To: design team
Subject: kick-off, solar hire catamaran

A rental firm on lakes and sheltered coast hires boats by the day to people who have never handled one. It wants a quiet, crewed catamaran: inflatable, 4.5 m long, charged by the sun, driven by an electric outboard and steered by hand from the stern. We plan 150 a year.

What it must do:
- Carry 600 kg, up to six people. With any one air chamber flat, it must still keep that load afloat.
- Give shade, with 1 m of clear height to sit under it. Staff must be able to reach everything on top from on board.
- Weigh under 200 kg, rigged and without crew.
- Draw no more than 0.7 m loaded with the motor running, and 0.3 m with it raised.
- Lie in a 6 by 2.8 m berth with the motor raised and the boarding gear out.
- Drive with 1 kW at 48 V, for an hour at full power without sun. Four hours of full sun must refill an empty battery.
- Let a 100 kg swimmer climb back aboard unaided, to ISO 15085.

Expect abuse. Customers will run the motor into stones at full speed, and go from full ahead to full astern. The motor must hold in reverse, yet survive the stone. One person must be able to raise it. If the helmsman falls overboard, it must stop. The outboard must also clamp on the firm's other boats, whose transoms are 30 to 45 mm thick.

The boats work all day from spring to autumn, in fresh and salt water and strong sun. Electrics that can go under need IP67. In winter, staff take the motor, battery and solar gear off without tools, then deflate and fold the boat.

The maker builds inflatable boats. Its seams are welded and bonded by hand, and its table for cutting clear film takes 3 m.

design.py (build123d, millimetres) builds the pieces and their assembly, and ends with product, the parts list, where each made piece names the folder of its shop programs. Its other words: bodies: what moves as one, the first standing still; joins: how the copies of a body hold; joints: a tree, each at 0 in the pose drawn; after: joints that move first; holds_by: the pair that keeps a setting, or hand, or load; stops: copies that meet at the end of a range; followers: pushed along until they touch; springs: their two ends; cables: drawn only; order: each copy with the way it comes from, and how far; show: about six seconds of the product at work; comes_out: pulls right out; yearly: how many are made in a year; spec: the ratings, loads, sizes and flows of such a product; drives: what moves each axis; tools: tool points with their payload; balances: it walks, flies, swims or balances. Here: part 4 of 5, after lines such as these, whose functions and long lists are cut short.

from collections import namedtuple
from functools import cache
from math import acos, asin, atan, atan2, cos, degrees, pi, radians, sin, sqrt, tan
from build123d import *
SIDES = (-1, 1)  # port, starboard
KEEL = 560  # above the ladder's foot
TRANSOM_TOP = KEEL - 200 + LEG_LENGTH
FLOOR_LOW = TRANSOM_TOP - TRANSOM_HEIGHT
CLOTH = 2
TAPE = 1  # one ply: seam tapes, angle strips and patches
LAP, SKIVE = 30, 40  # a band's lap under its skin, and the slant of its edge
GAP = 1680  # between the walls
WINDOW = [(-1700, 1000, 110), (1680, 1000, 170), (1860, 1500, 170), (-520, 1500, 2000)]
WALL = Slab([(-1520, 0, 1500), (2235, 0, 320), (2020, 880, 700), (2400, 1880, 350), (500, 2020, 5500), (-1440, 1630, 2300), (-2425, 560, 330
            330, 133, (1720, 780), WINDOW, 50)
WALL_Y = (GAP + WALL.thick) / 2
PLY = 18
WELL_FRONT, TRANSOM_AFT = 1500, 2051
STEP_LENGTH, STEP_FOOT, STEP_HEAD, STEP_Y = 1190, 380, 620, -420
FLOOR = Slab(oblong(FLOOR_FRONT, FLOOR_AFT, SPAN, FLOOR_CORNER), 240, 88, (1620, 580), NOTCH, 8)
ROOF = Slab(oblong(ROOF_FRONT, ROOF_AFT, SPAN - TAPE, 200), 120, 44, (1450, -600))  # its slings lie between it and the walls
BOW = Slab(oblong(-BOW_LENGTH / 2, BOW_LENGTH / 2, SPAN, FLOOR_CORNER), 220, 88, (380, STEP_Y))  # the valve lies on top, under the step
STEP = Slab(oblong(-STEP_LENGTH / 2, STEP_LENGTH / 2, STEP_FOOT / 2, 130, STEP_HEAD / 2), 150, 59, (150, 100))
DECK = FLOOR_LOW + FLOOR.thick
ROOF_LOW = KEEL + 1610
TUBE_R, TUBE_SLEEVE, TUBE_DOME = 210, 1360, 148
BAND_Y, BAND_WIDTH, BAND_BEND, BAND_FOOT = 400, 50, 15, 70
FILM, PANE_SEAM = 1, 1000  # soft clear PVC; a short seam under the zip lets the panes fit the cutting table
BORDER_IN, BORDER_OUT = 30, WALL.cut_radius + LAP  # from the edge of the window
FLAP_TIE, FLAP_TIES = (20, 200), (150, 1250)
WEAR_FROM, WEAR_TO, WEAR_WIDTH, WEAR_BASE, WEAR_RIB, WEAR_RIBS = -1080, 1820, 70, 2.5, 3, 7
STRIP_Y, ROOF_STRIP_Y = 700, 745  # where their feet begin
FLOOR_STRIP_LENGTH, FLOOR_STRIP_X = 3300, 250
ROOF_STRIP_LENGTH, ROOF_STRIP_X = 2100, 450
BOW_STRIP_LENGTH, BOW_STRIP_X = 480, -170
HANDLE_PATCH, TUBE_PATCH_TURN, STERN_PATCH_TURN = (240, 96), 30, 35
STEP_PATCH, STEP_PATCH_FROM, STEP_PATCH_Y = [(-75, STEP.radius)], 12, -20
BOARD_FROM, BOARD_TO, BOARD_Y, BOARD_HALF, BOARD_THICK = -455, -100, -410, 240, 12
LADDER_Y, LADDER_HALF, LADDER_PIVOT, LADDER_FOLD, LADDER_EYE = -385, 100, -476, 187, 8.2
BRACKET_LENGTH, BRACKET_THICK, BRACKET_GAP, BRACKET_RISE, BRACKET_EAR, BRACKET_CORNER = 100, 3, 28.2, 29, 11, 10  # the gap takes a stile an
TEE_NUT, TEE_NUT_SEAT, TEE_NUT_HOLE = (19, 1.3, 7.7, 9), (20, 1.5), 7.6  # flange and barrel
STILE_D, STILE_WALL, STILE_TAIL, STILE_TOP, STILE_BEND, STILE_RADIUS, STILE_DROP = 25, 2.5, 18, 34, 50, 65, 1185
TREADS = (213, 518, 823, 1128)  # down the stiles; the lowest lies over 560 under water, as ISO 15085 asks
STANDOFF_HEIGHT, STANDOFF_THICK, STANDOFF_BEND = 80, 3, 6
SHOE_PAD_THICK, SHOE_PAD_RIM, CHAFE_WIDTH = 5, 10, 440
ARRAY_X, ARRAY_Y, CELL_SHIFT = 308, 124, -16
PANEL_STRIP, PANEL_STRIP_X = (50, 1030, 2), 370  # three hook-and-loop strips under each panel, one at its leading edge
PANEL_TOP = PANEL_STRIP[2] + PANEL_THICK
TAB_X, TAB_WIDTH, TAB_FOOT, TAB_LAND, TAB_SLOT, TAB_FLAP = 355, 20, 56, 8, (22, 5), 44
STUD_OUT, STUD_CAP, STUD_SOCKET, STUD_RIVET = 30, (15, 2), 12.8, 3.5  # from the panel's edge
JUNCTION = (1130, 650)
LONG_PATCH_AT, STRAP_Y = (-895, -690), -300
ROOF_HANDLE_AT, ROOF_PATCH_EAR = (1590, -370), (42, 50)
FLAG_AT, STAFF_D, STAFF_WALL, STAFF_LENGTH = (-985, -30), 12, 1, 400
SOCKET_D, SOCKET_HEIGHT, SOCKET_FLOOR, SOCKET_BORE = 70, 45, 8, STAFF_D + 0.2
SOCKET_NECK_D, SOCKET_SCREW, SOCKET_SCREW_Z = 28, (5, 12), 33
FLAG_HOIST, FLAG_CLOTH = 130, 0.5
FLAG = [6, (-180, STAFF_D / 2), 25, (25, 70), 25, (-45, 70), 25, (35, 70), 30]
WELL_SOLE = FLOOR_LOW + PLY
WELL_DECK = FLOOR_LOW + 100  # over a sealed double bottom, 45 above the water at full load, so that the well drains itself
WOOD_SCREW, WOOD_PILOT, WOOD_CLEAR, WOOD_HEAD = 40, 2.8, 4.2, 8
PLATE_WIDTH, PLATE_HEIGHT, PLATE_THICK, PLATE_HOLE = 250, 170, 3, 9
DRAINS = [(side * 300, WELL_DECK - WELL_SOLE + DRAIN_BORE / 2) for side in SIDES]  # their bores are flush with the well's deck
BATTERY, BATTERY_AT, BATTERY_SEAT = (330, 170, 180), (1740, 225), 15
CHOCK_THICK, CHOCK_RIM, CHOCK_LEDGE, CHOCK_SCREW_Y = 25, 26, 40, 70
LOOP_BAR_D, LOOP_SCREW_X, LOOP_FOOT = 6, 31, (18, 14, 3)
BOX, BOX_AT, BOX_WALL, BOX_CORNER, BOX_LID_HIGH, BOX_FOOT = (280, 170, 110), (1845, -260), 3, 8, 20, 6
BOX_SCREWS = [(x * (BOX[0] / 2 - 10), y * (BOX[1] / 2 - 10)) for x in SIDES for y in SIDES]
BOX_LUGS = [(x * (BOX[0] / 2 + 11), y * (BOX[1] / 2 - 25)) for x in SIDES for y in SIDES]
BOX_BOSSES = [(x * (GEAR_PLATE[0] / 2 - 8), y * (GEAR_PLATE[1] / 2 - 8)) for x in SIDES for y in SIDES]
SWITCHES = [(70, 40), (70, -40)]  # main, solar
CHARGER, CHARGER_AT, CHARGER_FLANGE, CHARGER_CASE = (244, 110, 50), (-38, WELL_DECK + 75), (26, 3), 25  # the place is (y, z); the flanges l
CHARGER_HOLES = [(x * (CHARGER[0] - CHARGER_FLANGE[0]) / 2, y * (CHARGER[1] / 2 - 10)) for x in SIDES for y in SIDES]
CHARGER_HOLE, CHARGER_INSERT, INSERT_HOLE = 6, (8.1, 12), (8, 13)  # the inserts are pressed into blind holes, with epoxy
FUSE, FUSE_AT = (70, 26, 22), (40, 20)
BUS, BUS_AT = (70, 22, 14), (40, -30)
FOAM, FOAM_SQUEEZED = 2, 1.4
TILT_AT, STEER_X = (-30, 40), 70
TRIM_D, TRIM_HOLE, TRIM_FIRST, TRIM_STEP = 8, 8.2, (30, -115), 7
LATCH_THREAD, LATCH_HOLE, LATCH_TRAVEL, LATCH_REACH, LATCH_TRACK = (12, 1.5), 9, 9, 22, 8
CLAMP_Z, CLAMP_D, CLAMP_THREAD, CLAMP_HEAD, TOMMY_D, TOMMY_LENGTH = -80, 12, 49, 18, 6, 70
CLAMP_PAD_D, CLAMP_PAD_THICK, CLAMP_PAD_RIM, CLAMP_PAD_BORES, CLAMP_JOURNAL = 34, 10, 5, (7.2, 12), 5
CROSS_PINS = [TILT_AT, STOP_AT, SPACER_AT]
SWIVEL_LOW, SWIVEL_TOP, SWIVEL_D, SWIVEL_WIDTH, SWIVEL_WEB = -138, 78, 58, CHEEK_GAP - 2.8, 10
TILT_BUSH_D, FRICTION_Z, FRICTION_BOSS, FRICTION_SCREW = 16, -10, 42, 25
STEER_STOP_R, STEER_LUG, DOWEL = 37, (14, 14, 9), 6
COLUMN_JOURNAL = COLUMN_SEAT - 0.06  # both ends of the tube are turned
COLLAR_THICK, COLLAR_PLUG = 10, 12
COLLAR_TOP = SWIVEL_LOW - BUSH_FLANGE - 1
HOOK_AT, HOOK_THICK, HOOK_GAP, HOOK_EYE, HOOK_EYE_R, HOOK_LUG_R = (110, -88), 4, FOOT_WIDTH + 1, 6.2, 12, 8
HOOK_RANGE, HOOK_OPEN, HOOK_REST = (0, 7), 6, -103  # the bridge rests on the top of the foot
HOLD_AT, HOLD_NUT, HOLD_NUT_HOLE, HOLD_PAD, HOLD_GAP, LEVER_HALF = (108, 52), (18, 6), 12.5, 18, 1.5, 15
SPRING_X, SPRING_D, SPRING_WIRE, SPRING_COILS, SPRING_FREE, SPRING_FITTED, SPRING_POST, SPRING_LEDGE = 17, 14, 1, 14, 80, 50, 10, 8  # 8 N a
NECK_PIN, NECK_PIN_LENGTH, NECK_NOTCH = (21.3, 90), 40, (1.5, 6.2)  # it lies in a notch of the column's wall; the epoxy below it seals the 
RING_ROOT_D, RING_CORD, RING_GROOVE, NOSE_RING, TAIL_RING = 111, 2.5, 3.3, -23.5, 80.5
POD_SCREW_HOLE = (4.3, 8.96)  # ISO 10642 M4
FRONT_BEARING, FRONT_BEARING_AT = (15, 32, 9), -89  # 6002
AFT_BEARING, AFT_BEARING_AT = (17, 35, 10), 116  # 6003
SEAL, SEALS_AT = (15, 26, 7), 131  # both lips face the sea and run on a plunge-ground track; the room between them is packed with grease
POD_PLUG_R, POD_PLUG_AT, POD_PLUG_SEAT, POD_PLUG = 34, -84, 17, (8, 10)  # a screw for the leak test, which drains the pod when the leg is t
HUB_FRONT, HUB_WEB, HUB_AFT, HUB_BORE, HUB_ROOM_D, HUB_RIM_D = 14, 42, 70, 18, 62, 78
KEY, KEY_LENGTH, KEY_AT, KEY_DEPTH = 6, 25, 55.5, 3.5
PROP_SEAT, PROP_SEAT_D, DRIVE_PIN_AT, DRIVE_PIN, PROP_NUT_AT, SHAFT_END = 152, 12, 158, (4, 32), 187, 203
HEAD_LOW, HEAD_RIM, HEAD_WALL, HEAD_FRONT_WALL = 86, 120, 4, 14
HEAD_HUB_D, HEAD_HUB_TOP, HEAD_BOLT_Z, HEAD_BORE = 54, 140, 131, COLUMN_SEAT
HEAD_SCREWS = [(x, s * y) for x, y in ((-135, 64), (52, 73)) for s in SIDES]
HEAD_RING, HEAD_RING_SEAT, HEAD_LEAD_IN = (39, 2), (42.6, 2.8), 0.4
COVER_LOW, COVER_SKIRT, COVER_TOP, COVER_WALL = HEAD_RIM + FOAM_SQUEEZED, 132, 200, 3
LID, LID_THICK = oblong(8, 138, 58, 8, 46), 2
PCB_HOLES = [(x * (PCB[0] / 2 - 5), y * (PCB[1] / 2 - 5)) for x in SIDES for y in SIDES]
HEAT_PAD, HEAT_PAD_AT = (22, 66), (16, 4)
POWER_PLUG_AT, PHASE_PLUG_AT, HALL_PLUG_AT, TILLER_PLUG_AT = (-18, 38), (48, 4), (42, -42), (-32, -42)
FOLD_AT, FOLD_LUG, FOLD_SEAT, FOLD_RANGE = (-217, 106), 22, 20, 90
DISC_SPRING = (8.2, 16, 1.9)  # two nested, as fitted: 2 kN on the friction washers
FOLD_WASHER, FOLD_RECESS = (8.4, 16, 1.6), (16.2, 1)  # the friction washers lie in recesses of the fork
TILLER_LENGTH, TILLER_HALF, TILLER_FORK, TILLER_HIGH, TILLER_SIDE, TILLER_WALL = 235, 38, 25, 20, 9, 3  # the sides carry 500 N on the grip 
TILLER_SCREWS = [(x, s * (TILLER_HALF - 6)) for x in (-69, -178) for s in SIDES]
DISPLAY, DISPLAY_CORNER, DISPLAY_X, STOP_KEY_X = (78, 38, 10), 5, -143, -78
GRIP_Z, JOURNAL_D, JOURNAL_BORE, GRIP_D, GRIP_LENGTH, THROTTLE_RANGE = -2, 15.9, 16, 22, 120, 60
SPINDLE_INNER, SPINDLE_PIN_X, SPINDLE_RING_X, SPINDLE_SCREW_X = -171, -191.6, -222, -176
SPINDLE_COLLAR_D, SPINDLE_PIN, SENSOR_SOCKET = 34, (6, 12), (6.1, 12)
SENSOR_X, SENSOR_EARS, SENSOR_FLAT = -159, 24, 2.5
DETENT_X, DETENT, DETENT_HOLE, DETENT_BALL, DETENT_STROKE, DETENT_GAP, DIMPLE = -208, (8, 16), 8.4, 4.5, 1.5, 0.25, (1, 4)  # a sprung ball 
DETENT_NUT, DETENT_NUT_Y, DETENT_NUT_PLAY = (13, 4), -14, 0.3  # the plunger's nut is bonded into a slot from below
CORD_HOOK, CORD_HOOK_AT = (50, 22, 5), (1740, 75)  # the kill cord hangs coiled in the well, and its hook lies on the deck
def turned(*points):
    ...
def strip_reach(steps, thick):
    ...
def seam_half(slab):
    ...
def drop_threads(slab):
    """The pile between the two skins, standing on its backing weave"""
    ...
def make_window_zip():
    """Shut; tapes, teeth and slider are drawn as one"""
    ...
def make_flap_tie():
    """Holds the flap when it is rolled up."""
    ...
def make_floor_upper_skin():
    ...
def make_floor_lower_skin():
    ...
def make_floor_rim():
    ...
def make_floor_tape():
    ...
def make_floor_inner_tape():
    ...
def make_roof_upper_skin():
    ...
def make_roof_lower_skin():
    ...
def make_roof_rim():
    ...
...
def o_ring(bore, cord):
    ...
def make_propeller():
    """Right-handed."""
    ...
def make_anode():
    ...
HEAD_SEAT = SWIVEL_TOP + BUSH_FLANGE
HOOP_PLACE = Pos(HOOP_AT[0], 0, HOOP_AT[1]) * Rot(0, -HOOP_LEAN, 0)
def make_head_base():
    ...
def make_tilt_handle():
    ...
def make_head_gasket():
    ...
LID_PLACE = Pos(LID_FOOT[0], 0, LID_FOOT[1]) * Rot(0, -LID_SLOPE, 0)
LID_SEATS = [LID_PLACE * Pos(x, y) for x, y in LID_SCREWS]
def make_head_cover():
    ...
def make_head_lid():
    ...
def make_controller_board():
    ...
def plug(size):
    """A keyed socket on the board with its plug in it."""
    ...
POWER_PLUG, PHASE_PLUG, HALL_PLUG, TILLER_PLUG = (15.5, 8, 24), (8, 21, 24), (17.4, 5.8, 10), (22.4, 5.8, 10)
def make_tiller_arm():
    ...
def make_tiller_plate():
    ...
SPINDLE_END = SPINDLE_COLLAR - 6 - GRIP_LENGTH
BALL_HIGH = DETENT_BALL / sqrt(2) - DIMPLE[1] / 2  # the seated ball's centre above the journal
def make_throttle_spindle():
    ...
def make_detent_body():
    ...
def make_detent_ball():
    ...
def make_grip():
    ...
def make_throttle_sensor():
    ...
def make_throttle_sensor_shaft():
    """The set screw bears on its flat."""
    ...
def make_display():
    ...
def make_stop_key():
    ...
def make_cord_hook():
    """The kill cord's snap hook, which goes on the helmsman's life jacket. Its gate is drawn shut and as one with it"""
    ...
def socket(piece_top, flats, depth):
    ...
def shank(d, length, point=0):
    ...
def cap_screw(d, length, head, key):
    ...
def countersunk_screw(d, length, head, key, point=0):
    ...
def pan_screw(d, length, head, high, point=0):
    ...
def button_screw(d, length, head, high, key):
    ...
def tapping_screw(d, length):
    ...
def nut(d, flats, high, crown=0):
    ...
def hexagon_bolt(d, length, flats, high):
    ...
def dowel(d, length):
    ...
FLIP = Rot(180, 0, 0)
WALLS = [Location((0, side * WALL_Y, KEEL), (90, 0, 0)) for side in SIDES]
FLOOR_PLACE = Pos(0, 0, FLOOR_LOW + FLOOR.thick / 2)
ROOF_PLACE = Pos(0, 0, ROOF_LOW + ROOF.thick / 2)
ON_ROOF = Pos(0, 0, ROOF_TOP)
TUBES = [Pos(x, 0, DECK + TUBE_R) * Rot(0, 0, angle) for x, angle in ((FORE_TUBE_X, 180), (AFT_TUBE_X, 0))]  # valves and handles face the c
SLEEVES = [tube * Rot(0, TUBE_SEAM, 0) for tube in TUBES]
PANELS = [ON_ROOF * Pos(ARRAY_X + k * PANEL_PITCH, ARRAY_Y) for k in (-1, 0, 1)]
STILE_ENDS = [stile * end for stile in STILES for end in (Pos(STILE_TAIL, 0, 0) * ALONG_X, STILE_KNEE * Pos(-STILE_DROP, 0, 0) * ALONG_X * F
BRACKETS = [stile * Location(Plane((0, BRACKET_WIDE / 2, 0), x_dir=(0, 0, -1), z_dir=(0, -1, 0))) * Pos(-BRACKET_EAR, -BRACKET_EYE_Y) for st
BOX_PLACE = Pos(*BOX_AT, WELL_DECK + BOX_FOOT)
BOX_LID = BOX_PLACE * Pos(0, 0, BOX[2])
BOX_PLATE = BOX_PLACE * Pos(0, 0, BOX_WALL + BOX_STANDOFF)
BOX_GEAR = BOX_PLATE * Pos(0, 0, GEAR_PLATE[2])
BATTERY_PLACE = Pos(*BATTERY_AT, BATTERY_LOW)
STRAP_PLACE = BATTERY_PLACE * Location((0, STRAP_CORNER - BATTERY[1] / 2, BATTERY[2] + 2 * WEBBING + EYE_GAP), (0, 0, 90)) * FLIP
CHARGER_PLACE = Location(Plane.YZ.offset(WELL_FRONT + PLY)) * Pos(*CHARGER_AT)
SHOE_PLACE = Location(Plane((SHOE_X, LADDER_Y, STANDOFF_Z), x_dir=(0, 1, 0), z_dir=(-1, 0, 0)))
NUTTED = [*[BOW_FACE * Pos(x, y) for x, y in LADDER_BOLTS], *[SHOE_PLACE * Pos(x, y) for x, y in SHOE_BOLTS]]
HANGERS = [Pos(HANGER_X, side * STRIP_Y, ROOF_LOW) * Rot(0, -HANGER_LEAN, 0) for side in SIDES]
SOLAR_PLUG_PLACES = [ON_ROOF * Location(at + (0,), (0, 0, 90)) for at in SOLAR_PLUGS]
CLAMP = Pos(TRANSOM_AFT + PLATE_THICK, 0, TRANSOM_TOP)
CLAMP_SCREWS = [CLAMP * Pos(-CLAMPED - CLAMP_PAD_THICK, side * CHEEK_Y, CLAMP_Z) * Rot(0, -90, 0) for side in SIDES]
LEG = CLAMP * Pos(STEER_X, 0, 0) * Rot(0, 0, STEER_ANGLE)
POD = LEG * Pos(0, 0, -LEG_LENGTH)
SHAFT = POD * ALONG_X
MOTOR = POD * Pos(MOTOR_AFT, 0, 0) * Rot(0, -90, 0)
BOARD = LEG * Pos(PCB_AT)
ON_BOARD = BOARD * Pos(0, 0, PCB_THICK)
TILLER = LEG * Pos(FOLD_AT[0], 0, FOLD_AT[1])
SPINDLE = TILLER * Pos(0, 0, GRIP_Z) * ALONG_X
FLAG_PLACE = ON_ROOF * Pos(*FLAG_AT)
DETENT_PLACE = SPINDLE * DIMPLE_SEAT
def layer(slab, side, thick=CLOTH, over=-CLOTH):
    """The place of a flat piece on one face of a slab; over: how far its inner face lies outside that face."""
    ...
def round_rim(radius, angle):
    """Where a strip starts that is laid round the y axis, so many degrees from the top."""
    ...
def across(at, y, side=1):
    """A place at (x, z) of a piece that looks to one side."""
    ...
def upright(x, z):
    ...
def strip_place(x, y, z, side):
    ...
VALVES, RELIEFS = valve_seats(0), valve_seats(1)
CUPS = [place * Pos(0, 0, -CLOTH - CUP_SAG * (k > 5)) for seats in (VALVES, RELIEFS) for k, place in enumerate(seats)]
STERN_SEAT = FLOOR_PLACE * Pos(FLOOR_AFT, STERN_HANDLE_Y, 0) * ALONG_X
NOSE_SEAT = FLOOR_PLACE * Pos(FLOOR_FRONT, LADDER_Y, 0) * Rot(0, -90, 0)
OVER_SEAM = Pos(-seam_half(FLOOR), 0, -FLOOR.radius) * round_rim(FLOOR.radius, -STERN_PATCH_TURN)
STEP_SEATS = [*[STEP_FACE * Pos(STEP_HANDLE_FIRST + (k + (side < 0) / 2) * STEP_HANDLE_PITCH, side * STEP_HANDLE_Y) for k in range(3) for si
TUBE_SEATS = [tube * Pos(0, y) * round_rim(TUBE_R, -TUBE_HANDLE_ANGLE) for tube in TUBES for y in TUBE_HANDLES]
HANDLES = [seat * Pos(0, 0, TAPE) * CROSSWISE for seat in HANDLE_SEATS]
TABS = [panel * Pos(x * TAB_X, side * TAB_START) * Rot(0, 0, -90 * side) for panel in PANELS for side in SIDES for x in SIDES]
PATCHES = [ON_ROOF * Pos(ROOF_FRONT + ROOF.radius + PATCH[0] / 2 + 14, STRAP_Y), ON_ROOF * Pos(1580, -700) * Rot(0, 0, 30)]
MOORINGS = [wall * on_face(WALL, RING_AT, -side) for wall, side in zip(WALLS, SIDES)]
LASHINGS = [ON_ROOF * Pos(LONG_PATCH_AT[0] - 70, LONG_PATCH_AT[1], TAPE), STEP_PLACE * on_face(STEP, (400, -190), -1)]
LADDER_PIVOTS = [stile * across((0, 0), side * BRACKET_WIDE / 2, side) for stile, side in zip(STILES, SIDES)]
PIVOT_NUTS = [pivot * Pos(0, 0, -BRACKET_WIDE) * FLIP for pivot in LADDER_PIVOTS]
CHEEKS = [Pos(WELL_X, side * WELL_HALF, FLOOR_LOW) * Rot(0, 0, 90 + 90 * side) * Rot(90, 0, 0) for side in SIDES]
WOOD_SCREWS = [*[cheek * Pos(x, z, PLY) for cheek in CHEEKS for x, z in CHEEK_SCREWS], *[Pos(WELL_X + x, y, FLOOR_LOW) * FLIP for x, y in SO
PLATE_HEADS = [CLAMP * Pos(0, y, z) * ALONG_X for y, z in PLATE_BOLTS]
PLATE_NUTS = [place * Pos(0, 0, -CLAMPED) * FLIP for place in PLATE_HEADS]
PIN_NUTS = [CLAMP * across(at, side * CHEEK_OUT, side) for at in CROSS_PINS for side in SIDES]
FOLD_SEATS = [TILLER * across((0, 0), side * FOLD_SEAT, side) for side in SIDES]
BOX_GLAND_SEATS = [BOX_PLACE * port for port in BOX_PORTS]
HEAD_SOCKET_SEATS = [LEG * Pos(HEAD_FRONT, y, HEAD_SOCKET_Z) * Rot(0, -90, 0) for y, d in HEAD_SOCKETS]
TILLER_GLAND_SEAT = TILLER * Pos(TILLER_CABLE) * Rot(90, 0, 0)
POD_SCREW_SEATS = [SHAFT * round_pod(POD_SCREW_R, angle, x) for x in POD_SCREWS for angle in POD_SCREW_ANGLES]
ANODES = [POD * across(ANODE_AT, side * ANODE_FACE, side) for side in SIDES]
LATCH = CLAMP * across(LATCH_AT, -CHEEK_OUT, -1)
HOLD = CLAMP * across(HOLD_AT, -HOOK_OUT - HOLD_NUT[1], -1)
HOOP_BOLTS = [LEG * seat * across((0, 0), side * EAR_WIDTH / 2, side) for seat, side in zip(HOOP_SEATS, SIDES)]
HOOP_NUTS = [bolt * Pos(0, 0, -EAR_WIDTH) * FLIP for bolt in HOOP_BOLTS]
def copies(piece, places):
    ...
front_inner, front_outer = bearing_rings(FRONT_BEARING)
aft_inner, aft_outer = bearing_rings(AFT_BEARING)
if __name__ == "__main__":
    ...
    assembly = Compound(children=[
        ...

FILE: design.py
        *copies(make_window_zip(), [wall * layer(WALL, -side, TAPE, FILM) for wall, side in zip(WALLS, SIDES)]),  # Window zip
        *copies(make_flap_tie(), [wall * layer(WALL, -side, TAPE, FILM + TAPE) * Pos(x, WINDOW[2][1] + BORDER_OUT - 4 - FLAP_TIE[1] / 2) for wall, side in zip(WALLS, SIDES) for x in FLAP_TIES]),  # Flap tie
        *copies(make_wear_strip(), [Pos(WEAR_FROM, side * WALL_Y, KEEL - TAPE) for side in SIDES]),  # Wear strip
        FLOOR_PLACE * layer(FLOOR, 1) * make_floor_upper_skin(),  # Floor upper skin-1
        FLOOR_PLACE * layer(FLOOR, -1) * make_floor_lower_skin(),  # Floor lower skin-1
        *copies(make_floor_rim(), [FLOOR_PLACE, FLOOR_PLACE * FLIP]),  # Floor rim
        FLOOR_PLACE * make_floor_tape(),  # Floor tape-1
        FLOOR_PLACE * make_floor_inner_tape(),  # Floor inner tape-1
        FLOOR_PLACE * drop_threads(FLOOR),  # Floor threads-1
        ROOF_PLACE * layer(ROOF, 1) * make_roof_upper_skin(),  # Roof upper skin-1
        ROOF_PLACE * layer(ROOF, -1) * make_roof_lower_skin(),  # Roof lower skin-1
        *copies(make_roof_rim(), [ROOF_PLACE, ROOF_PLACE * FLIP]),  # Roof rim
        ROOF_PLACE * make_roof_tape(),  # Roof tape-1
        ROOF_PLACE * make_roof_inner_tape(),  # Roof inner tape-1
        ROOF_PLACE * drop_threads(ROOF),  # Roof threads-1
        BOW_PLACE * layer(BOW, 1) * make_bow_upper_skin(),  # Bow upper skin-1
        BOW_PLACE * layer(BOW, -1) * make_bow_lower_skin(),  # Bow lower skin-1
        *copies(make_bow_rim(), [BOW_PLACE, BOW_PLACE * FLIP]),  # Bow rim
        BOW_PLACE * make_bow_tape(),  # Bow tape-1
        BOW_PLACE * make_bow_inner_tape(),  # Bow inner tape-1
        BOW_PLACE * drop_threads(BOW),  # Bow threads-1
        STEP_PLACE * layer(STEP, 1) * make_step_upper_skin(),  # Step upper skin-1
        STEP_PLACE * layer(STEP, -1) * make_step_lower_skin(),  # Step lower skin-1
        *copies(make_step_rim(), [STEP_PLACE, STEP_PLACE * FLIP]),  # Step rim
        STEP_PLACE * make_step_tape(),  # Step tape-1
        STEP_PLACE * make_step_inner_tape(),  # Step inner tape-1
        STEP_PLACE * drop_threads(STEP),  # Step threads-1
        STRAP_START * make_step_strap(),  # Step strap-1

        BOW_FACE * Pos(HINGE_START, STEP_Y, BOARD_THICK) * Rot(0, 0, 180) * make_step_hinge(),  # Step hinge-1
        *copies(make_tube_sleeve(), SLEEVES),  # Tube sleeve
        *copies(make_tube_outer_tape(), [sleeve * round_rim(TUBE_R, 180 - TUBE_TAPE_TURN / 2) for sleeve in SLEEVES]),  # Tube outer tape
        *copies(make_tube_inner_tape(), [sleeve * round_rim(CLOTH - TUBE_R, TUBE_TAPE_TURN / 2) for sleeve in SLEEVES]),  # Tube inner tape
        *copies(make_tube_cap(), [tube * across((0, 0), side * (TUBE_SLEEVE / 2 - LAP), side) for tube in TUBES for side in SIDES]),  # Tube cap
        *copies(make_cap_disc(), [tube * across((0, 0), side * (GAP / 2 - TAPE), side) for tube in TUBES for side in SIDES]),  # Cap disc
        *copies(make_tube_band(), [tube * Pos(-strip_reach(TUBE_BAND, TAPE) / 2, side * BAND_Y, -TUBE_R) for tube in TUBES for side in SIDES]),  # Tube band
        *copies(make_valve(), VALVES),  # Valve
        *copies(make_relief_valve(), RELIEFS),  # Relief valve
        *copies(make_valve_cup(), CUPS),  # Valve cup
        *copies(make_floor_strip(), [strip_place(FLOOR_STRIP_X, STRIP_Y, DECK, side) for side in SIDES]),  # Floor strip
        *copies(make_under_strip(), [strip_place(FLOOR_STRIP_X, STRIP_Y, FLOOR_LOW, side) * FLIP for side in SIDES]),  # Under strip
        *copies(make_roof_strip(), [strip_place(ROOF_STRIP_X, ROOF_STRIP_Y, ROOF_LOW - TAPE, side) * FLIP for side in SIDES]),  # Roof strip
        *copies(make_roof_sling(), [strip_place(ROOF_STRIP_X, STRIP_Y, ROOF_LOW - TAPE, side) for side in SIDES]),  # Roof sling
        HANGERS[0] * make_left_hanger(),  # Left hanger-1
        HANGERS[1] * make_right_hanger(),  # Right hanger-1
        *copies(make_bow_strip(), [BOW_FACE * strip_place(BOW_STRIP_X, STRIP_Y, 0, side) for side in SIDES]),  # Bow strip
        *copies(make_handle(), HANDLES),  # Handle
        *copies(make_handle_patch(), STEP_SEATS),  # Handle patch
        *copies(make_tube_patch(), [seat * Pos(0, 0, -TUBE_R) * round_rim(TUBE_R, -TUBE_PATCH_TURN / 2) for seat in TUBE_SEATS]),  # Tube patch
        ON_ROOF * Pos(*ROOF_HANDLE_AT) * make_roof_patch(),  # Roof patch-1
        STERN_SEAT * OVER_SEAM * make_stern_patch(),  # Stern patch-1
        NOSE_SEAT * OVER_SEAM * make_chafe_patch(),  # Chafe patch-1
        STEP_PLACE * Pos(STEP_LENGTH / 2 - STEP.radius, STEP_PATCH_Y, seam_half(STEP)) * round_rim(STEP.radius, STEP_PATCH_FROM) * make_step_patch(),  # Step patch-1
        *copies(make_d_ring(), MOORINGS),  # D-ring
        *copies(make_lashing_ring(), LASHINGS),  # Lashing ring
        BOW_FACE * make_deck_pad(),  # Deck pad-1
        BOW_FACE * make_ladder_board(),  # Ladder board-1
        *copies(make_ladder_stile(), STILES),  # Ladder stile
        *copies(make_tube_plug(), STILE_ENDS),  # Tube plug
        *copies(make_ladder_tread(), [STILES[0] * STILE_KNEE * Pos(-down - TREAD_MIDDLE[0], LADDER_HALF, -TREAD_MIDDLE[1]) for down in TREADS]),  # Ladder tread
        Pos(SHOE_X - BOARD_THICK - STANDOFF_THICK - STANDOFF_BEND - STANDOFF_LEG, LADDER_Y + LADDER_HALF - STILE_D / 2, STANDOFF_Z) * Rot(90, 0, 0) * make_ladder_standoff(),  # Ladder standoff-1
        SHOE_PLACE * make_ladder_shoe(),  # Ladder shoe-1
        SHOE_PLACE * Pos(0, 0, -SHOE_PAD_THICK) * make_shoe_pad(),  # Shoe pad-1
        *copies(make_ladder_bracket(), BRACKETS),  # Ladder bracket
        *copies(cap_screw(8, 45, 13, 6), LADDER_PIVOTS),  # Ladder pivot
        *copies(ring(*FOLD_WASHER[:2], 0, FOLD_WASHER[2]), [stile * across((0, 0), side * STILE_D / 2, side) for stile in STILES for side in SIDES]),  # Ladder washer
        *copies(button_screw(6, 14, 10.5, 3.3, 4), [place * Pos(0, 0, BOARD_THICK + BRACKET_THICK) for place in NUTTED]),  # Ladder bolt
        *copies(make_tee_nut(), [place * Pos(0, 0, TEE_NUT_SEAT[1]) for place in NUTTED]),  # Ladder nut
        ON_ROOF * Pos(*LONG_PATCH_AT) * make_long_patch(),  # Long patch-1
        *copies(make_patch(), PATCHES),  # Patch
        *copies(block(PANEL_STRIP, 3), [panel * Pos(k * PANEL_STRIP_X, 0) for panel in PANELS for k in (-1, 0, 1)]),  # Panel strip
        *copies(make_solar_panel(), [panel * Pos(0, 0, PANEL_STRIP[2]) for panel in PANELS]),  # Solar panel
        *copies(make_solar_cells(), [panel * Pos(0, CELL_SHIFT, PANEL_TOP) for panel in PANELS]),  # Solar cells
        *copies(make_panel_tab(), TABS),  # Panel tab
        *copies(make_tab_stud(), [tab * Pos(TAB_FOOT - STUD_OUT, 0) for tab in TABS]),  # Tab stud
        *copies(make_solar_plug(), SOLAR_PLUG_PLACES),  # Solar plug
        *copies(make_solar_socket(), SOLAR_PLUG_PLACES),  # Solar socket
        ON_ROOF * Pos(*JUNCTION, PANEL_TOP) * make_junction_block(),  # Junction block-1
        FLAG_PLACE * make_flag_socket(),  # Flag socket-1
        FLAG_PLACE * SOCKET_SCREW_SEAT * Pos(0, 0, SOCKET_SCREW[1]) * make_flag_screw(),  # Flag screw-1
        FLAG_PLACE * Pos(0, 0, SOCKET_FLOOR) * make_flag_staff(),  # Flag staff-1
        FLAG_PLACE * Pos(0, 0, SOCKET_FLOOR + STAFF_LENGTH) * make_flag_knob(),  # Flag knob-1
        FLAG_PLACE * Pos(0, 0, STAFF_LENGTH - FLAG_HOIST / 2 - 10) * Rot(90, 0, 0) * Pos(FLAG[0], 0, STAFF_D / 2) * Rot(0, 0, 180) * make_flag(),  # Flag-1
        Pos(WELL_X, 0, FLOOR_LOW) * make_well_sole(),  # Well sole-1
        Pos(WELL_X, 0, WELL_DECK - PLY) * make_well_deck(),  # Well deck-1
        *copies(make_well_cheek(), CHEEKS),  # Well cheek
        upright(WELL_FRONT, WELL_SOLE) * make_well_front(),  # Well front-1
        upright(TRANSOM_AFT - PLY, WELL_SOLE) * make_transom(),  # Transom-1
        upright(TRANSOM_AFT - 2 * PLY, WELL_SOLE) * make_transom_doubler(),  # Transom doubler-1
        *copies(countersunk_screw(4, WOOD_SCREW, WOOD_HEAD, 2.5, point=1.2), WOOD_SCREWS),  # Well screw
        *copies(make_drain(), [upright(TRANSOM_AFT, WELL_SOLE) * Pos(*at) for at in DRAINS]),  # Drain
        *copies(make_well_flange(), [Pos(0, 0, DECK), Pos(0, 0, FLOOR_LOW - TAPE)]),  # Well flange
        *copies(make_clamp_plate(), [upright(TRANSOM_AFT, TRANSOM_TOP), upright(TRANSOM_AFT - 2 * PLY - PLATE_THICK, TRANSOM_TOP)]),  # Clamp plate
        *copies(ring(8.4, 16, 0, 1.6), PLATE_HEADS + PLATE_NUTS + FOLD_SEATS),  # Washer M8
        *copies(hexagon_bolt(8, 55, 13, 5.3), [place * Pos(0, 0, 1.6) for place in PLATE_HEADS]),  # Transom bolt
        *copies(nut(8, 13, 6.8, 9.2), [place * Pos(0, 0, 1.6) for place in PLATE_NUTS + [FOLD_SEATS[0] * Pos(0, 0, DISC_SPRING[2])]] + PIVOT_NUTS),  # Locknut M8
        *copies(make_battery_chock(), CHOCKS),  # Battery chock
        *copies(countersunk_screw(4, WOOD_SCREW, WOOD_HEAD, 2.5, point=1.2), [Pos(x, y, WELL_DECK + CHOCK_THICK) for x, y in CHOCK_SCREWS]),  # Chock screw
        BATTERY_PLACE * make_battery(),  # Battery-1
        STRAP_PLACE * make_battery_strap(),  # Battery strap-1
        *copies(make_footman_loop(), [Pos(x, y, WELL_DECK) for x, y in STRAP_LOOPS]),  # Footman loop
        BATTERY_PLACE * Pos(0, 0, BATTERY[2]) * make_buckle(),  # Buckle-1
        *copies(ring(5.3, 10, 0, 1), [BOX_PLACE * Pos(x, y) for x, y in BOX_LUGS]),  # Washer M5
        *copies(tapping_screw(4.8, 16), [Pos(x, y, WELL_DECK + LOOP_FOOT[2]) for x, y in STRAP_SCREWS]),  # Strap screw
        BOX_PLACE * make_power_box(),  # Power box-1
        *copies(tapping_screw(4.8, 19), [BOX_PLACE * Pos(x, y, 1) for x, y in BOX_LUGS]),  # Box screw
        BOX_LID * make_box_lid(),  # Box lid-1
        *copies(pan_screw(4, 25, 8, 3.1), [BOX_LID * Pos(x, y, BOX_LID_HIGH - 4) for x, y in BOX_SCREWS]),  # Box lid screw
        *copies(make_isolator(), [BOX_LID * Pos(x, y, BOX_LID_HIGH) for x, y in SWITCHES]),  # Isolator switch
        *copies(make_isolator_nut(), [BOX_LID * Pos(x, y, BOX_LID_HIGH - BOX_WALL) for x, y in SWITCHES]),  # Isolator nut
        BOX_PLATE * make_gear_plate(),  # Gear plate-1
        CHARGER_PLACE * make_charger(),  # Charge controller-1
        *copies(ring(SOCKET_SCREW[0], CHARGER_INSERT[0], -CHARGER_INSERT[1], 0), [CHARGER_PLACE * Pos(x, y) for x, y in CHARGER_HOLES]),  # Charger insert
        *copies(make_flag_screw(), [CHARGER_PLACE * Pos(x, y, CHARGER_FLANGE[1]) for x, y in CHARGER_HOLES]),  # Charger screw
        BOX_GEAR * Pos(*FUSE_AT) * stud_block(FUSE),  # Main fuse-1
        BOX_GEAR * Pos(*BUS_AT) * stud_block(BUS),  # Negative bus-1
        *copies(tapping_screw(3.5, 9.5), [*[BOX_GEAR * Pos(x, y, 3) for x, y in BOX_GEAR_SCREWS], *[BOX_GEAR * Pos(x, y) for x, y in BOX_BOSSES]]),  # Gear screw
        *copies(gland(20, 25, 27, 9, 13), BOX_GLAND_SEATS[:3]),  # Gland M20
        BOX_GLAND_SEATS[3] * make_motor_socket(),  # Input socket-1
        BOX_GLAND_SEATS[3] * make_motor_plug(),  # Input plug-1
        BOX_GLAND_SEATS[4] * make_motor_socket(),  # Output socket-1
        BOX_GLAND_SEATS[4] * make_motor_plug(),  # Output plug-1
        *copies(nut(20, 26, 6), [place * Pos(0, 0, -BOX_WALL) * FLIP for place in BOX_GLAND_SEATS]),  # Gland nut M20
        HEAD_SOCKET_SEATS[0] * make_motor_socket(),  # Motor socket-1
        HEAD_SOCKET_SEATS[0] * make_motor_plug(),  # Motor plug-1
        HEAD_SOCKET_SEATS[1] * make_tiller_socket(),  # Tiller socket-1
        HEAD_SOCKET_SEATS[1] * make_tiller_connector(),  # Tiller connector-1
        TILLER_GLAND_SEAT * gland(12, 15, 21, 15, 7),  # Gland M12-1
        TILLER_GLAND_SEAT * Pos(0, 0, -TILLER_SIDE) * FLIP * nut(12, 18, 5),  # Gland nut M12-1
        *copies(make_clamp_cheek(), [CLAMP * Location((0, side * CHEEK_Y, 0), (90, 0, 0)) for side in SIDES]),  # Clamp cheek
        *copies(make_cross_pin(), [CLAMP * across(at, 0) for at in CROSS_PINS]),  # Cross pin
        *copies(ring(10.5, 20, 0, 2), PIN_NUTS + [SHAFT * Pos(0, 0, PROP_NUT_AT)]),  # Washer M10
        *copies(nut(10, 16, 8.4, 11.4), [place * Pos(0, 0, 2) for place in PIN_NUTS + [SHAFT * Pos(0, 0, PROP_NUT_AT)]]),  # Locknut M10
        CLAMP * across(TRIM_FIRST, CHEEK_OUT) * make_trim_pin(),  # Trim pin-1
        *copies(make_clamp_screw(), CLAMP_SCREWS),  # Clamp screw
        *copies(make_clamp_pad(), CLAMP_SCREWS),  # Clamp pad
        *copies(ring(4.3, 9, 0, 0.8), [place * Pos(0, 0, -CLAMP_JOURNAL) * FLIP for place in CLAMP_SCREWS]),  # Washer M4
        *copies(pan_screw(4, 8, 8, 3.1), [place * Pos(0, 0, -CLAMP_JOURNAL - 0.8) * FLIP for place in CLAMP_SCREWS]),  # Pad screw
        *copies(dowel(TOMMY_D, TOMMY_LENGTH), [place * across((0, TOMMY_AT), -TOMMY_LENGTH / 2) for place in CLAMP_SCREWS]),  # Tommy bar
        LATCH * make_index_plunger_body(),  # Tilt latch body-1
        LATCH * make_index_plunger_pin(),  # Tilt latch pin-1
        CLAMP * make_swivel_bracket(),  # Swivel bracket-1
        CLAMP * Location((0, HOOK_OUT, 0), (90, 0, 0)) * make_reverse_hook(),  # Reverse hook-1
        CLAMP * Location((0, -HOOK_GAP / 2, 0), (90, 0, 0)) * make_release_lever(),  # Release lever-1
        CLAMP * Pos(0, 0, HOOK_REST) * make_hook_bridge(),  # Hook bridge-1
        HOLD * FLIP * nut(LATCH_THREAD[0], *HOLD_NUT),  # Lever nut-1
        HOLD * make_index_plunger_body(),  # Lever latch body-1
        HOLD * make_index_plunger_pin(),  # Lever latch pin-1
        CLAMP * across(HOOK_AT, 0) * make_shear_pin(),  # Shear pin-1
        *copies(make_shear_clip(), [CLAMP * across(HOOK_AT, side * SHEAR_GROOVE_AT, side) for side in SIDES]),  # Shear clip
        CLAMP * Pos(SPRING_X, 0, BRIDGE_TOP) * make_hook_spring(),  # Hook spring-1
        *copies(make_tilt_bush(), [CLAMP * across(TILT_AT, side * SWIVEL_WIDTH / 2, side) for side in SIDES]),  # Tilt bush
        *copies(make_steering_bush(), [CLAMP * Pos(STEER_X, 0, SWIVEL_TOP), CLAMP * Pos(STEER_X, 0, SWIVEL_LOW) * FLIP]),  # Steering bush
        CLAMP * Pos(STEER_X + COLUMN_JOURNAL / 2 + FRICTION_SCREW, 0, FRICTION_Z) * ALONG_X * make_friction_screw(),  # Friction screw-1
        LEG * make_column(),  # Column-1
        LEG * Pos(0, 0, FAIRING_LOW) * make_leg_fairing(),  # Leg fairing-1
        LEG * Pos(0, 0, COLLAR_TOP - COLLAR_THICK) * make_leg_collar(),  # Leg collar-1
        POD * make_pod_body(),  # Pod body-1
        POD * across(NECK_PIN, -NECK_PIN_LENGTH / 2) * dowel(DOWEL, NECK_PIN_LENGTH),  # Neck pin-1
        *copies(make_anode(), ANODES),  # Anode
        ANODES[1] * Pos(0, 0, 2.5) * pan_screw(5, 16, 9.5, 3.7),  # Anode screw-1
        ANODES[0] * Pos(0, 0, 2.5) * nut(5, 8, 4.7),  # Anode nut-1
        SHAFT * make_pod_nose(),  # Pod nose-1
        SHAFT * POD_PLUG_PLACE * ring(*FOLD_WASHER[:2], 0, FOLD_WASHER[2]),  # Plug washer-1
        SHAFT * POD_PLUG_PLACE * Pos(0, 0, FOLD_WASHER[2]) * button_screw(*POD_PLUG, 14, 4.4, 5),  # Pod plug-1
        SHAFT * make_pod_tail(),  # Pod tail-1
        *copies(o_ring(RING_ROOT_D, RING_CORD), [SHAFT * Pos(0, 0, at) for at in (NOSE_RING, TAIL_RING)]),  # Pod O-ring
        *copies(countersunk_screw(4, 12, POD_SCREW_HOLE[1], 2.5), POD_SCREW_SEATS),  # Pod screw
        MOTOR * make_stator_stack(),  # Stator stack-1
        MOTOR * make_stator_windings(),  # Stator windings-1
        MOTOR * make_stator_leads(),  # Stator leads-1
        MOTOR * make_rotor(),  # Rotor-1
        SHAFT * make_rotor_hub(),  # Rotor hub-1
        SHAFT * make_shaft(),  # Shaft-1
        SHAFT * Location(Plane((HUB_BORE / 2 - KEY_DEPTH, 0, KEY_AT), x_dir=(0, 0, 1), z_dir=(1, 0, 0))) * make_key(),  # Key-1
        SHAFT * Pos(0, 0, HUB_WEB - 1.2) * shaft_circlip(HUB_CLIP[0], 1.2, 3.9, 2.4, 2, 4, 3.6),  # Hub circlip-1
        SHAFT * Pos(0, 0, BEARING_CLIP[1]) * shaft_circlip(BEARING_CLIP[0], 1, 3.8, 2.3, 1.7, 3.4, 3.3),  # Bearing circlip-1
        SHAFT * Pos(0, 0, AFT_BEARING_AT - 1.5) * make_bore_circlip(),  # Bore circlip-1
        SHAFT * Pos(0, 0, FRONT_BEARING_AT) * front_inner,  # Front bearing inner-1
        SHAFT * Pos(0, 0, FRONT_BEARING_AT) * front_outer,  # Front bearing outer-1
        SHAFT * Pos(0, 0, AFT_BEARING_AT) * aft_inner,  # Aft bearing inner-1
        SHAFT * Pos(0, 0, AFT_BEARING_AT) * aft_outer,  # Aft bearing outer-1
        *copies(make_shaft_seal(), [SHAFT * Pos(0, 0, SEALS_AT + k * SEAL[2]) for k in (1, 0)]),  # Shaft seal
        SHAFT * Pos(-DRIVE_PIN[1] / 2, 0, DRIVE_PIN_AT) * ALONG_X * dowel(*DRIVE_PIN),  # Drive pin-1
        SHAFT * make_propeller(),  # Propeller-1
        LEG * make_head_base(),  # Head base-1
        LEG * HOOP_PLACE * make_tilt_handle(),  # Tilt handle-1
        *copies(cap_screw(5, 35, 8.5, 4), HOOP_BOLTS),  # Handle bolt
        *copies(nut(5, 8, 4.7, 6.2), HOOP_NUTS),  # Handle nut
        LEG * Pos(0, 0, HEAD_SEAT + HEAD_RING_SEAT[1] / 2) * o_ring(*HEAD_RING),  # Head O-ring-1
        LEG * across((0, HEAD_BOLT_Z), HEAD_HUB_D / 2 + 1) * cap_screw(6, 65, 10, 5),  # Head bolt-1
        LEG * across((0, HEAD_BOLT_Z), -HEAD_HUB_D / 2 - 1, -1) * nut(6, 10, 5.2, 7),  # Head nut-1
        BOARD * Pos(*HEAT_PAD_AT, -1.1) * block((*HEAT_PAD, 1.2), 3),  # Thermal pad-1
        BOARD * make_controller_board(),  # Controller board-1
        *copies(pan_screw(3, 6, 5.6, 2.4), [ON_BOARD * Pos(x, y) for x, y in PCB_HOLES]),  # Board screw
        ON_BOARD * Pos(*POWER_PLUG_AT) * plug(POWER_PLUG),  # Power plug-1
        ON_BOARD * Pos(*PHASE_PLUG_AT) * plug(PHASE_PLUG),  # Phase plug-1
        ON_BOARD * Pos(*HALL_PLUG_AT) * plug(HALL_PLUG),  # Hall plug-1
        ON_BOARD * Pos(*TILLER_PLUG_AT) * plug(TILLER_PLUG),  # Tiller plug-1
        LEG * Pos(0, 0, HEAD_RIM - (FOAM - FOAM_SQUEEZED) / 2) * make_head_gasket(),  # Head gasket-1
        LEG * make_head_cover(),  # Head cover-1

        *copies(tapping_screw(4.2, 45), [LEG * Pos(x, y, HEAD_LOW) * FLIP for x, y in HEAD_SCREWS]),  # Cover screw
        LEG * LID_PLACE * make_head_lid(),  # Head lid-1
        *copies(pan_screw(3, 10, 5.6, 2.4), [LEG * seat * Pos(0, 0, LID_THICK) for seat in LID_SEATS]),  # Lid screw
        *copies(nut(3, 5.5, 2.4, 4), [LEG * seat * Pos(0, 0, -COVER_WALL) * FLIP for seat in LID_SEATS]),  # Lid nut
        *copies(tapping_screw(2.9, 9.5), [*[TILLER * Pos(x, y, -TILLER_HIGH - LID_THICK) * FLIP for x, y in TILLER_SCREWS],
                                          *[TILLER * Pos(SENSOR_X, side * SENSOR_EARS, GRIP_Z - 2) * FLIP for side in SIDES]]),  # Small screw
        TILLER * make_tiller_arm(),  # Tiller arm-1
        TILLER * Pos(0, 0, -TILLER_HIGH - LID_THICK) * make_tiller_plate(),  # Tiller plate-1
        *copies(ring(*FOLD_WASHER[:2], 0, FOLD_WASHER[2]), [TILLER * across((0, 0), side * FOLD_LUG / 2, side) for side in SIDES]),  # Friction washer
        FOLD_SEATS[0] * Pos(0, 0, 1.6) * ring(*DISC_SPRING[:2], 0, DISC_SPRING[2]),  # Disc springs-1
        FOLD_SEATS[1] * Pos(0, 0, 1.6) * cap_screw(8, 55, 13, 6),  # Tiller bolt-1
        TILLER * Pos(DISPLAY_X, 0, TILLER_HIGH) * make_display(),  # Display-1
        TILLER * Pos(STOP_KEY_X, 0, TILLER_HIGH - TILLER_WALL - 6) * block((26, 14, 6), 2),  # Stop switch-1
        TILLER * Pos(STOP_KEY_X, 0, TILLER_HIGH) * ring(14, 24, -1, 0),  # Key seat-1
        TILLER * Pos(STOP_KEY_X, 0, TILLER_HIGH) * make_stop_key(),  # Stop key-1
        Pos(*CORD_HOOK_AT, WELL_DECK) * make_cord_hook(),  # Cord hook-1
        TILLER * Pos(SENSOR_X, 0, GRIP_Z) * make_throttle_sensor(),  # Throttle sensor-1
        SPINDLE * Pos(0, 0, SENSOR_X - 21) * make_throttle_sensor_shaft(),  # Throttle sensor shaft-1
        SPINDLE * make_throttle_spindle(),  # Throttle spindle-1
        SPINDLE * Pos(0, 0, SPINDLE_RING_X) * o_ring(13, 2),  # Throttle O-ring-1
        SPINDLE * Pos(JOURNAL_D / 2 - SPINDLE_PIN[1], 0, SPINDLE_PIN_X) * ALONG_X * dowel(SPINDLE_PIN[0], 20),  # Throttle pin-1
        SPINDLE * Pos(SENSOR_FLAT + 5, 0, SPINDLE_SCREW_X) * ALONG_X * (turned(*shank(3, 5), (1.5, 0), (0, 0)) - socket(0, 1.5, 2)),  # Set screw-1
        SPINDLE * Pos(0, 0, SPINDLE_END) * make_grip(),  # Grip-1
        DETENT_PLACE * Pos(0, 0, DETENT_GAP) * make_detent_body(),  # Detent body-1
        TILLER * across((DETENT_X, GRIP_Z), DETENT_NUT_Y, -1) * Rot(0, 0, 90) * nut(DETENT[0], *DETENT_NUT),  # Detent nut-1
        DETENT_PLACE * Pos(0, 0, BALL_HIGH) * make_detent_ball(),  # Detent ball-1
    ])


# ================================================================ the product
def made(material, finish, *names, **more):
    return {name: {"folder": name.lower().replace(" ", "_"), "material": material, "finish": finish, **more} for name in names}


def unit(name, material, finish, grams, *threads):
    return {"bought": name, "material": material, "finish": finish, "grams": grams, **({"threads": list(threads)} if threads else {})}


def standard(name):
    return {"bought": name, "material": "stainless steel 316", "finish": "stainless steel"}


def thread(male, d, pitch, start, end):
    start, end = [list(p) if isinstance(p, tuple) else [0, 0, p] for p in (start, end)]
    return {"male": male, "d": d, "pitch": pitch, "from": start, "to": end}


def named(piece, first, last=None):
    return [f"{piece}-{k}" for k in range(first, (last or first) + 1)]


def point(place, *at):
    return [round(v, 3) for v in (place * Pos(*at or (0, 0, 0))).position]


def way(place, *direction):
    return [round(v, 6) for v in ((place * Pos(*direction or (0, 0, 1))).position - place.position).normalized()]


def put(names, source=None, travel=40):
    names = [names] if isinstance(names, str) else names
    return {"put": names, **({"from": list(source), "travel": travel} if source else {})}


def wound(*names):
    """Tapes, bands and the flag's sleeve are laid round what is there."""
    return {"put": list(names), "in_place": "wound"}


def back(direction):
    return [-v for v in direction]


def glued(piece, *others):
    return [[other, piece, "glue"] for other in others]


def cable(d, finish, *runs):
    """runs: (body, place, points); a point is (x, y, z) with the way that the cable takes there."""
    return {"d": d, "finish": finish, "through": [[body, point(place, *at), way(place, *heading)] for body, place, points in runs for at, heading in points]}


X, Y, Z = (1, 0, 0), (0, 1, 0), (0, 0, 1)
FORE, PORT, UNDER = (-1, 0, 0), (0, -1, 0), (0, 0, -1)
WORLD = Pos()
WHITE, GREY, SILVER = "#f1f3f3 plastic", "#cbd0cd plastic", "#b4b9bd paint"
MOTOR_NAME = "frameless torque motor 115 x 50, bore 72, 8.2 N m, wound for 1200 rpm at 48 V 25 A, Hall sensors and thermistor"
PANEL_NAME = "flexible solar panel 1085 x 800, 48 cells, 170 W 29 V, bypass diodes, slotted corners"
PILE = "drop-stitch pile of polyester yarn, woven with the cloth"
VALVE_NAME = "boat inflation valve with bayonet socket and cap, 0.5 bar"
SOLAR_PLUG_NAME = "latching solar plug and socket, 2 poles, 60 V 30 A, IP67"
SWITCH_NAME = "marine isolator switch 60 V 100 A, IP67"
LATCH_NAME = "index plunger M12x1.5, pin 8, travel 9, with rest position, stainless"
SENSOR_NAME = "Hall angle sensor 5 V, 120 degrees, shaft 6 with a flat"
DETENT_NAME = "ball plunger M8 x 16, ball 4.5, stroke 1.5, 15 to 30 N, with locking patch, stainless"
PILE_GRAMS = {"Wall": 2300, "Floor": 2200, "Roof": 800, "Bow": 450, "Step": 70}
PANE_NAMES = ("Window pane", "Window aft pane", "Window flap")
CHARGER_POLES = (("Input", "3 poles, 30 A"), ("Output", "4 poles, 20 A"))  # unlike each other and the motor's plug

PIECES = {
    **made("fabric", WHITE, "Wall outer skin", "Wall inner skin", "Wall left rim", "Wall right rim", "Wall tape", "Window left band", "Window right band", "Window tape",
           "Window border", "Floor rim", "Floor tape", "Roof rim", "Roof tape", "Bow upper skin", "Bow lower skin", "Bow rim", "Bow tape", "Step rim", "Step tape",
           "Step strap", "Step hinge", "Roof strip", "Bow strip", "Handle", "Long patch", "Patch", "Handle patch", "Roof patch", "Stern patch",
           "Roof sling", "Left hanger", "Right hanger", "Chafe patch", *[f"{name} inner tape" for name in ("Wall", "Window", "Floor", "Roof", "Bow", "Step")]),
    **made("fabric", GREY, "Floor upper skin", "Floor lower skin", "Roof upper skin", "Roof lower skin", "Step upper skin", "Step lower skin", "Floor strip", "Under strip", "Well flange",
           "Tube sleeve", "Tube cap", "Tube outer tape", "Tube inner tape", "Cap disc", "Tube patch"),
    **made("fabric", "#a9aeb0 plastic", "Panel tab", "Step patch"),
    **made("fabric", "#47505e plastic", "Tube band"),
    **made("fabric", "black plastic", "Battery strap", "Flap tie"),
    **made("fabric", "#d81e46 plastic", "Flag"),
    **made("PVC", "clear", *PANE_NAMES, flexible=True),
    **made("PVC", WHITE, "Flag socket"),
    **made("rubber EPDM", "#8c9296 rubber", "Wear strip"),
    **made("rubber EPDM", "black rubber", "Shoe pad"),
    **made("foam", "#e6e0cb plastic", "Deck pad"),
    **made("foam", "black rubber", "Head gasket"),
    **made("plywood", "#2a2d31 paint", "Ladder board", "Ladder shoe", "Well sole", "Well deck", "Well cheek", "Well front", "Battery chock"),
    **made("plywood", "oak", "Transom", "Transom doubler"),
    **made("stainless steel 316", "stainless steel", "Ladder stile", "Ladder tread", "Ladder standoff", "Ladder bracket", "Flag staff", "Cross pin", "Clamp screw", "Clamp pad", "Shaft",
           "Reverse hook", "Release lever", "Hook bridge"),
    **made("stainless steel 316", "#2b2d30 paint", "Tilt handle"),
    **made("stainless steel 304", "stainless steel", "Hook spring"),
    **made("aluminium 5052-H32", "aluminium", "Gear plate"),
    **made("aluminium 5052-H32", "#4b4f53 paint", "Clamp plate", "Head lid", "Tiller plate"),
    **made("aluminium 6061-T6", "#2b2d30 paint", "Clamp cheek"),
    **made("aluminium 6061-T6", "aluminium", "Column", "Rotor hub", "Throttle spindle"),
    **made("aluminium 6061-T6", SILVER, "Pod nose", "Pod tail"),
    **made("aluminium 6063-T6", SILVER, "Leg fairing"),
    **made("aluminium A356", SILVER, "Pod body"),
    **made("aluminium A356", "#2b2d30 paint", "Swivel bracket", "Head base", "Propeller"),
    **made("acetal (POM)", "black plastic", "Steering bush", "Shear pin"),
    **made("PA12", "#26282b plastic", "Tiller arm", "Leg collar"),
    **made("ASA", "#aeb6be paint", "Head cover"),
    **made("FR4", "green", "Controller board"),
    **{f"{slab} threads": unit(PILE + f", {slab.lower()}", "fabric", WHITE, grams) for slab, grams in PILE_GRAMS.items()},
    "Valve": unit(VALVE_NAME, "PA6", "#8c9296 plastic", 28, thread(True, 40, 3, 0, -22)),
    "Relief valve": unit("boat pressure relief valve, opens at 0.6 bar", "PA6", "#8c9296 plastic", 26, thread(True, 40, 3, 0, -22)),
    "Valve cup": unit("backing cup of a boat valve", "PA6", "#8c9296 plastic", 24, thread(False, 40, 3, 0, -30)),
    "D-ring": unit("stainless towing ring 50 on a sewn PVC patch 160, 5 kN", "PVC", WHITE, 95),
    "Lashing ring": unit("stainless ring 28 on a PVC glue-on base", "PVC", "#b9bdc0 plastic", 30),
    "Window zip": unit("marine coil zip 10, tape 30, with double slider, from the roll", "fabric", WHITE, 130),
    "Panel strip": unit("self-adhesive hook-and-loop tape 50, both halves, from the roll", "fabric", "#a9aeb0 plastic", 40),
    "Ladder nut": unit("pronged tee nut M6 x 9, stainless", "stainless steel 316", "stainless steel", 3.5, thread(False, 6, 1, -TEE_NUT[1], TEE_NUT[3] - TEE_NUT[1])),
    "Solar panel": unit(PANEL_NAME, "PET", "white plastic", 2500),
    "Solar cells": unit(PANEL_NAME, "silicon", "#262c48 plastic", 400),
    "Tab stud": unit("marine press stud 15, cap, socket, stud and post, stainless", "stainless steel 316", "stainless steel", 4),
    "Solar plug": unit(SOLAR_PLUG_NAME, "PC", "black plastic", 14),
    "Solar socket": unit(SOLAR_PLUG_NAME, "PC", "black plastic", 14),
    **{f"{name} screw": unit("knurled thumb screw DIN 464 M5 x 12, stainless", "stainless steel 303", "stainless steel", 15, thread(True, 5, 0.8, 0, -SOCKET_SCREW[1])) for name in ("Flag", "Charger")},
    "Charger insert": unit("barbed press-in insert M5 x 12 for wood, nickel-plated brass", "brass", "nickel", 4, thread(False, 5, 0.8, 0, -CHARGER_INSERT[1])),
    "Junction block": unit("solar junction block for three panels in parallel, a 10 A fuse for each, 60 V 30 A, IP67", "PC", "black plastic", 110),
    "Flag knob": unit("ball cap 32 for a 12 mm staff", "PVC", "#a9aeb0 plastic", 12),
    "Drain": unit("transom drain 25 with non-return flap and stopper, for 36 mm boards", "PA6", "black plastic", 30),
    "Tube plug": unit("ribbed end plug for tube 25 x 2.5", "LDPE", "black plastic", 2),
    "Battery": unit("lithium-ion battery 48 V 1.28 kWh 40 A, IP67, with protection board and thermistor", "ASA", "#26282b plastic", 9000),
    "Buckle": unit("cam buckle for webbing 38, 3 kN, stainless", "stainless steel 316", "stainless steel", 150),
    "Footman loop": unit("footman loop for webbing 38, stainless", "stainless steel 316", "stainless steel", 24),
    "Power box": unit("enclosure 280 x 170 x 130, polycarbonate, IP67, with outside feet", "PC", "#26282b plastic", 560,
                      *[thread(False, 4, 0.7, (x, y, BOX[2]), (x, y, BOX[2] - 12)) for x, y in BOX_SCREWS]),
    "Box lid": unit("lid of the enclosure 280 x 170 x 130, with foamed-in seal, IP67", "PC", "#26282b plastic", 230),
    "Isolator switch": unit(SWITCH_NAME, "PA6-GF30", "#7d8ba0 plastic", 190, thread(True, 52, 2, 0, -20)),
    "Isolator nut": unit("panel nut M52 x 2", "PA6-GF30", "black plastic", 12, thread(False, 52, 2, 0, -8)),
    "Charge controller": unit("step-up MPPT solar charge controller, 15 to 45 V 20 A in, for 48 V batteries, potted in a finned case, IP67", "aluminium", "#4b4f53 paint", 1300),
    "Main fuse": unit("fuse holder with 40 A 58 V bolt-down fuse", "PA6-GF30", "black plastic", 60),
    "Negative bus": unit("bus terminal with two M6 studs, 100 A", "PA6-GF30", "black plastic", 55),
    "Motor socket": unit("keyed panel socket, 2 poles, 40 A, M20 x 1.5, IP68", "PA6-GF30", "black plastic", 18, thread(True, 20, 1.5, 0, -9), thread(True, 24, 1.5, 3, 11)),
    "Motor plug": unit("keyed cable plug with locking ring and shrouded contacts, 2 poles, 40 A, IP68", "PA6-GF30", "black plastic", 30, thread(False, 24, 1.5, 3.5, 11)),
    **{f"{name} socket": unit(f"keyed panel socket with shrouded contacts, {poles}, M20 x 1.5, IP67", "PA6-GF30", "black plastic", 18, thread(True, 20, 1.5, 0, -9), thread(True, 24, 1.5, 3, 11))
       for name, poles in CHARGER_POLES},
    **{f"{name} plug": unit(f"keyed cable plug with locking ring, {poles}, IP67", "PA6-GF30", "black plastic", 30, thread(False, 24, 1.5, 3.5, 11)) for name, poles in CHARGER_POLES},
    "Tiller socket": unit("panel socket M12, A-coded, 8 poles, M16 x 1.5, IP67", "brass", "nickel", 18, thread(True, 16, 1.5, 0, -12), thread(False, 12, 1, -5, 4)),
    "Tiller connector": unit("cable plug M12, A-coded, 8 poles, IP67", "PA6", "black plastic", 22, thread(True, 12, 1, -4.5, 4)),
    "Gland M20": unit("dome gland M20 x 1.5 for cable to 13 mm, nylon, IP68", "PA6", "black plastic", 13, thread(True, 20, 1.5, 0, -9)),
    "Gland nut M20": unit("locknut M20 x 1.5, nylon", "PA6", "black plastic", 2, thread(False, 20, 1.5, 0, 6)),
    "Gland M12": unit("dome gland M12 x 1.5 with long thread, for cable to 7 mm, nylon, IP68", "PA6", "black plastic", 4, thread(True, 12, 1.5, 0, -15)),
    "Gland nut M12": unit("locknut M12 x 1.5, nylon", "PA6", "black plastic", 1, thread(False, 12, 1.5, 0, 5)),
    **{f"{name} latch body": unit(LATCH_NAME, "stainless steel 303", "stainless steel", 16, thread(True, 12, 1.5, -1, -20)) for name in ("Tilt", "Lever")},
    **{f"{name} latch pin": unit(LATCH_NAME, "stainless steel 303", "black plastic", 22) for name in ("Tilt", "Lever")},
    "Lever nut": unit("thin nut ISO 8675 M12 x 1.5, stainless", "stainless steel 316", "stainless steel", 8, thread(False, *LATCH_THREAD, 0, HOLD_NUT[1])),
    "Trim pin": unit("self-locking ball lock pin 8 x 120 with push button, stainless 1.4542", "stainless steel 1.4542", "stainless steel", 70),
    "Tilt bush": unit("flanged plain bush 14 x 16 x 12, flange 22, plastic", "PA6", "dark grey plastic", 1.1),
    "Friction screw": unit("wing screw M8 x 25 with nylon tip and locking patch, stainless", "stainless steel 316", "stainless steel", 29, thread(True, 8, 1.25, -25, 0)),
    "Anode": unit("button anode 36 x 7, zinc", "zinc", "zinc", 34),
    "Stator stack": unit(MOTOR_NAME, "laminated silicon steel", "steel", 1097),
    "Stator windings": unit(MOTOR_NAME, "copper, potted", "copper", 370),
    "Stator leads": unit(MOTOR_NAME, "copper wire in ptfe, glass-epoxy board", "green", 6),
    "Rotor": unit(MOTOR_NAME, "steel ring with neodymium magnets", "nickel", 683),
    "Key": unit("parallel key DIN6885 A 6 x 6 x 25, steel C45", "steel C45", "bright steel", 6.7),
    "Hub circlip": unit("shaft circlip DIN 471 18 x 1.2, groove 17 x 1.3", "spring steel", "blackened spring steel", 1.1),
    "Bearing circlip": unit("shaft circlip DIN 471 17 x 1, groove 16.2 x 1.1", "spring steel", "blackened spring steel", 0.8),
    "Bore circlip": unit("bore circlip DIN 472 35 x 1.5, groove 37 x 1.6", "spring steel", "blackened spring steel", 3.3),
    "Shaft seal": unit("rotary shaft seal 15 x 26 x 7 for sea water, nbr, rubber-covered, with stainless spring", "rubber", "black rubber", 5.5),
    "Thermal pad": unit("thermal gap pad 22 x 66 x 1.2, insulating", "silicone", "#c9a0b4 rubber", 4),
    "Power plug": unit("XT60 keyed plug and board socket, 60 A", "PA6", "yellow plastic", 7),
    "Phase plug": unit("MR60 keyed plug and board socket, 3 poles, 60 A", "PA6", "yellow plastic", 9),
    "Hall plug": unit("JST XH keyed plug and board socket, 6 poles", "PA6", "white plastic", 1),
    "Tiller plug": unit("JST XH keyed plug and board socket, 8 poles", "PA6", "white plastic", 1.3),
    "Disc springs": unit("two nested disc springs DIN 2093 A 16 x 8.2 x 0.9, stainless, 2000 N as fitted", "stainless spring steel 301", "stainless steel", 2.1),
    "Display": unit("sealed panel display with two buttons, 5 V serial, IP67", "PC", "black plastic", 45),
    "Stop switch": unit("potted reed switch, 5 V 0.1 A", "ABS", "black plastic", 5),
    "Key seat": unit("shim ring 14 x 24 x 1, magnetic stainless steel", "stainless steel 430", "stainless steel", 2.3),
    "Stop key": unit("stop key: potted neodymium magnet with lanyard eye", "ABS", "#d81e2e plastic", 14),
    "Cord hook": unit("snap hook 50 of a coiled kill cord, 1.4 m stretched", "acetal (POM)", "black plastic", 4),
    "Throttle sensor": unit(SENSOR_NAME, "PBT-GF30", "black plastic", 14),
    "Throttle sensor shaft": unit(SENSOR_NAME, "stainless steel 303", "stainless steel", 4),
    "Detent body": unit(DETENT_NAME, "stainless steel 303", "stainless steel", 4.8, thread(True, 8, 1.25, 0, DETENT[1])),
    "Detent ball": unit(DETENT_NAME, "stainless steel 420", "stainless steel", 0.4),
    "Grip": unit("ribbed handlebar grip 22 x 120", "rubber", "black rubber", 60),
    **{name: {"bought": "BEARING 6002"} for name in ("Front bearing inner", "Front bearing outer")},
    **{name: {"bought": "BEARING 6003"} for name in ("Aft bearing inner", "Aft bearing outer")},
    "Pod O-ring": {"bought": "ORING 111x2.5"},
    "Head O-ring": {"bought": "ORING 39x2"},
    "Throttle O-ring": {"bought": "ORING 13x2"},
    **{name: {"bought": "NYLON M8"} for name in ("Friction washer", "Ladder washer", "Plug washer")},
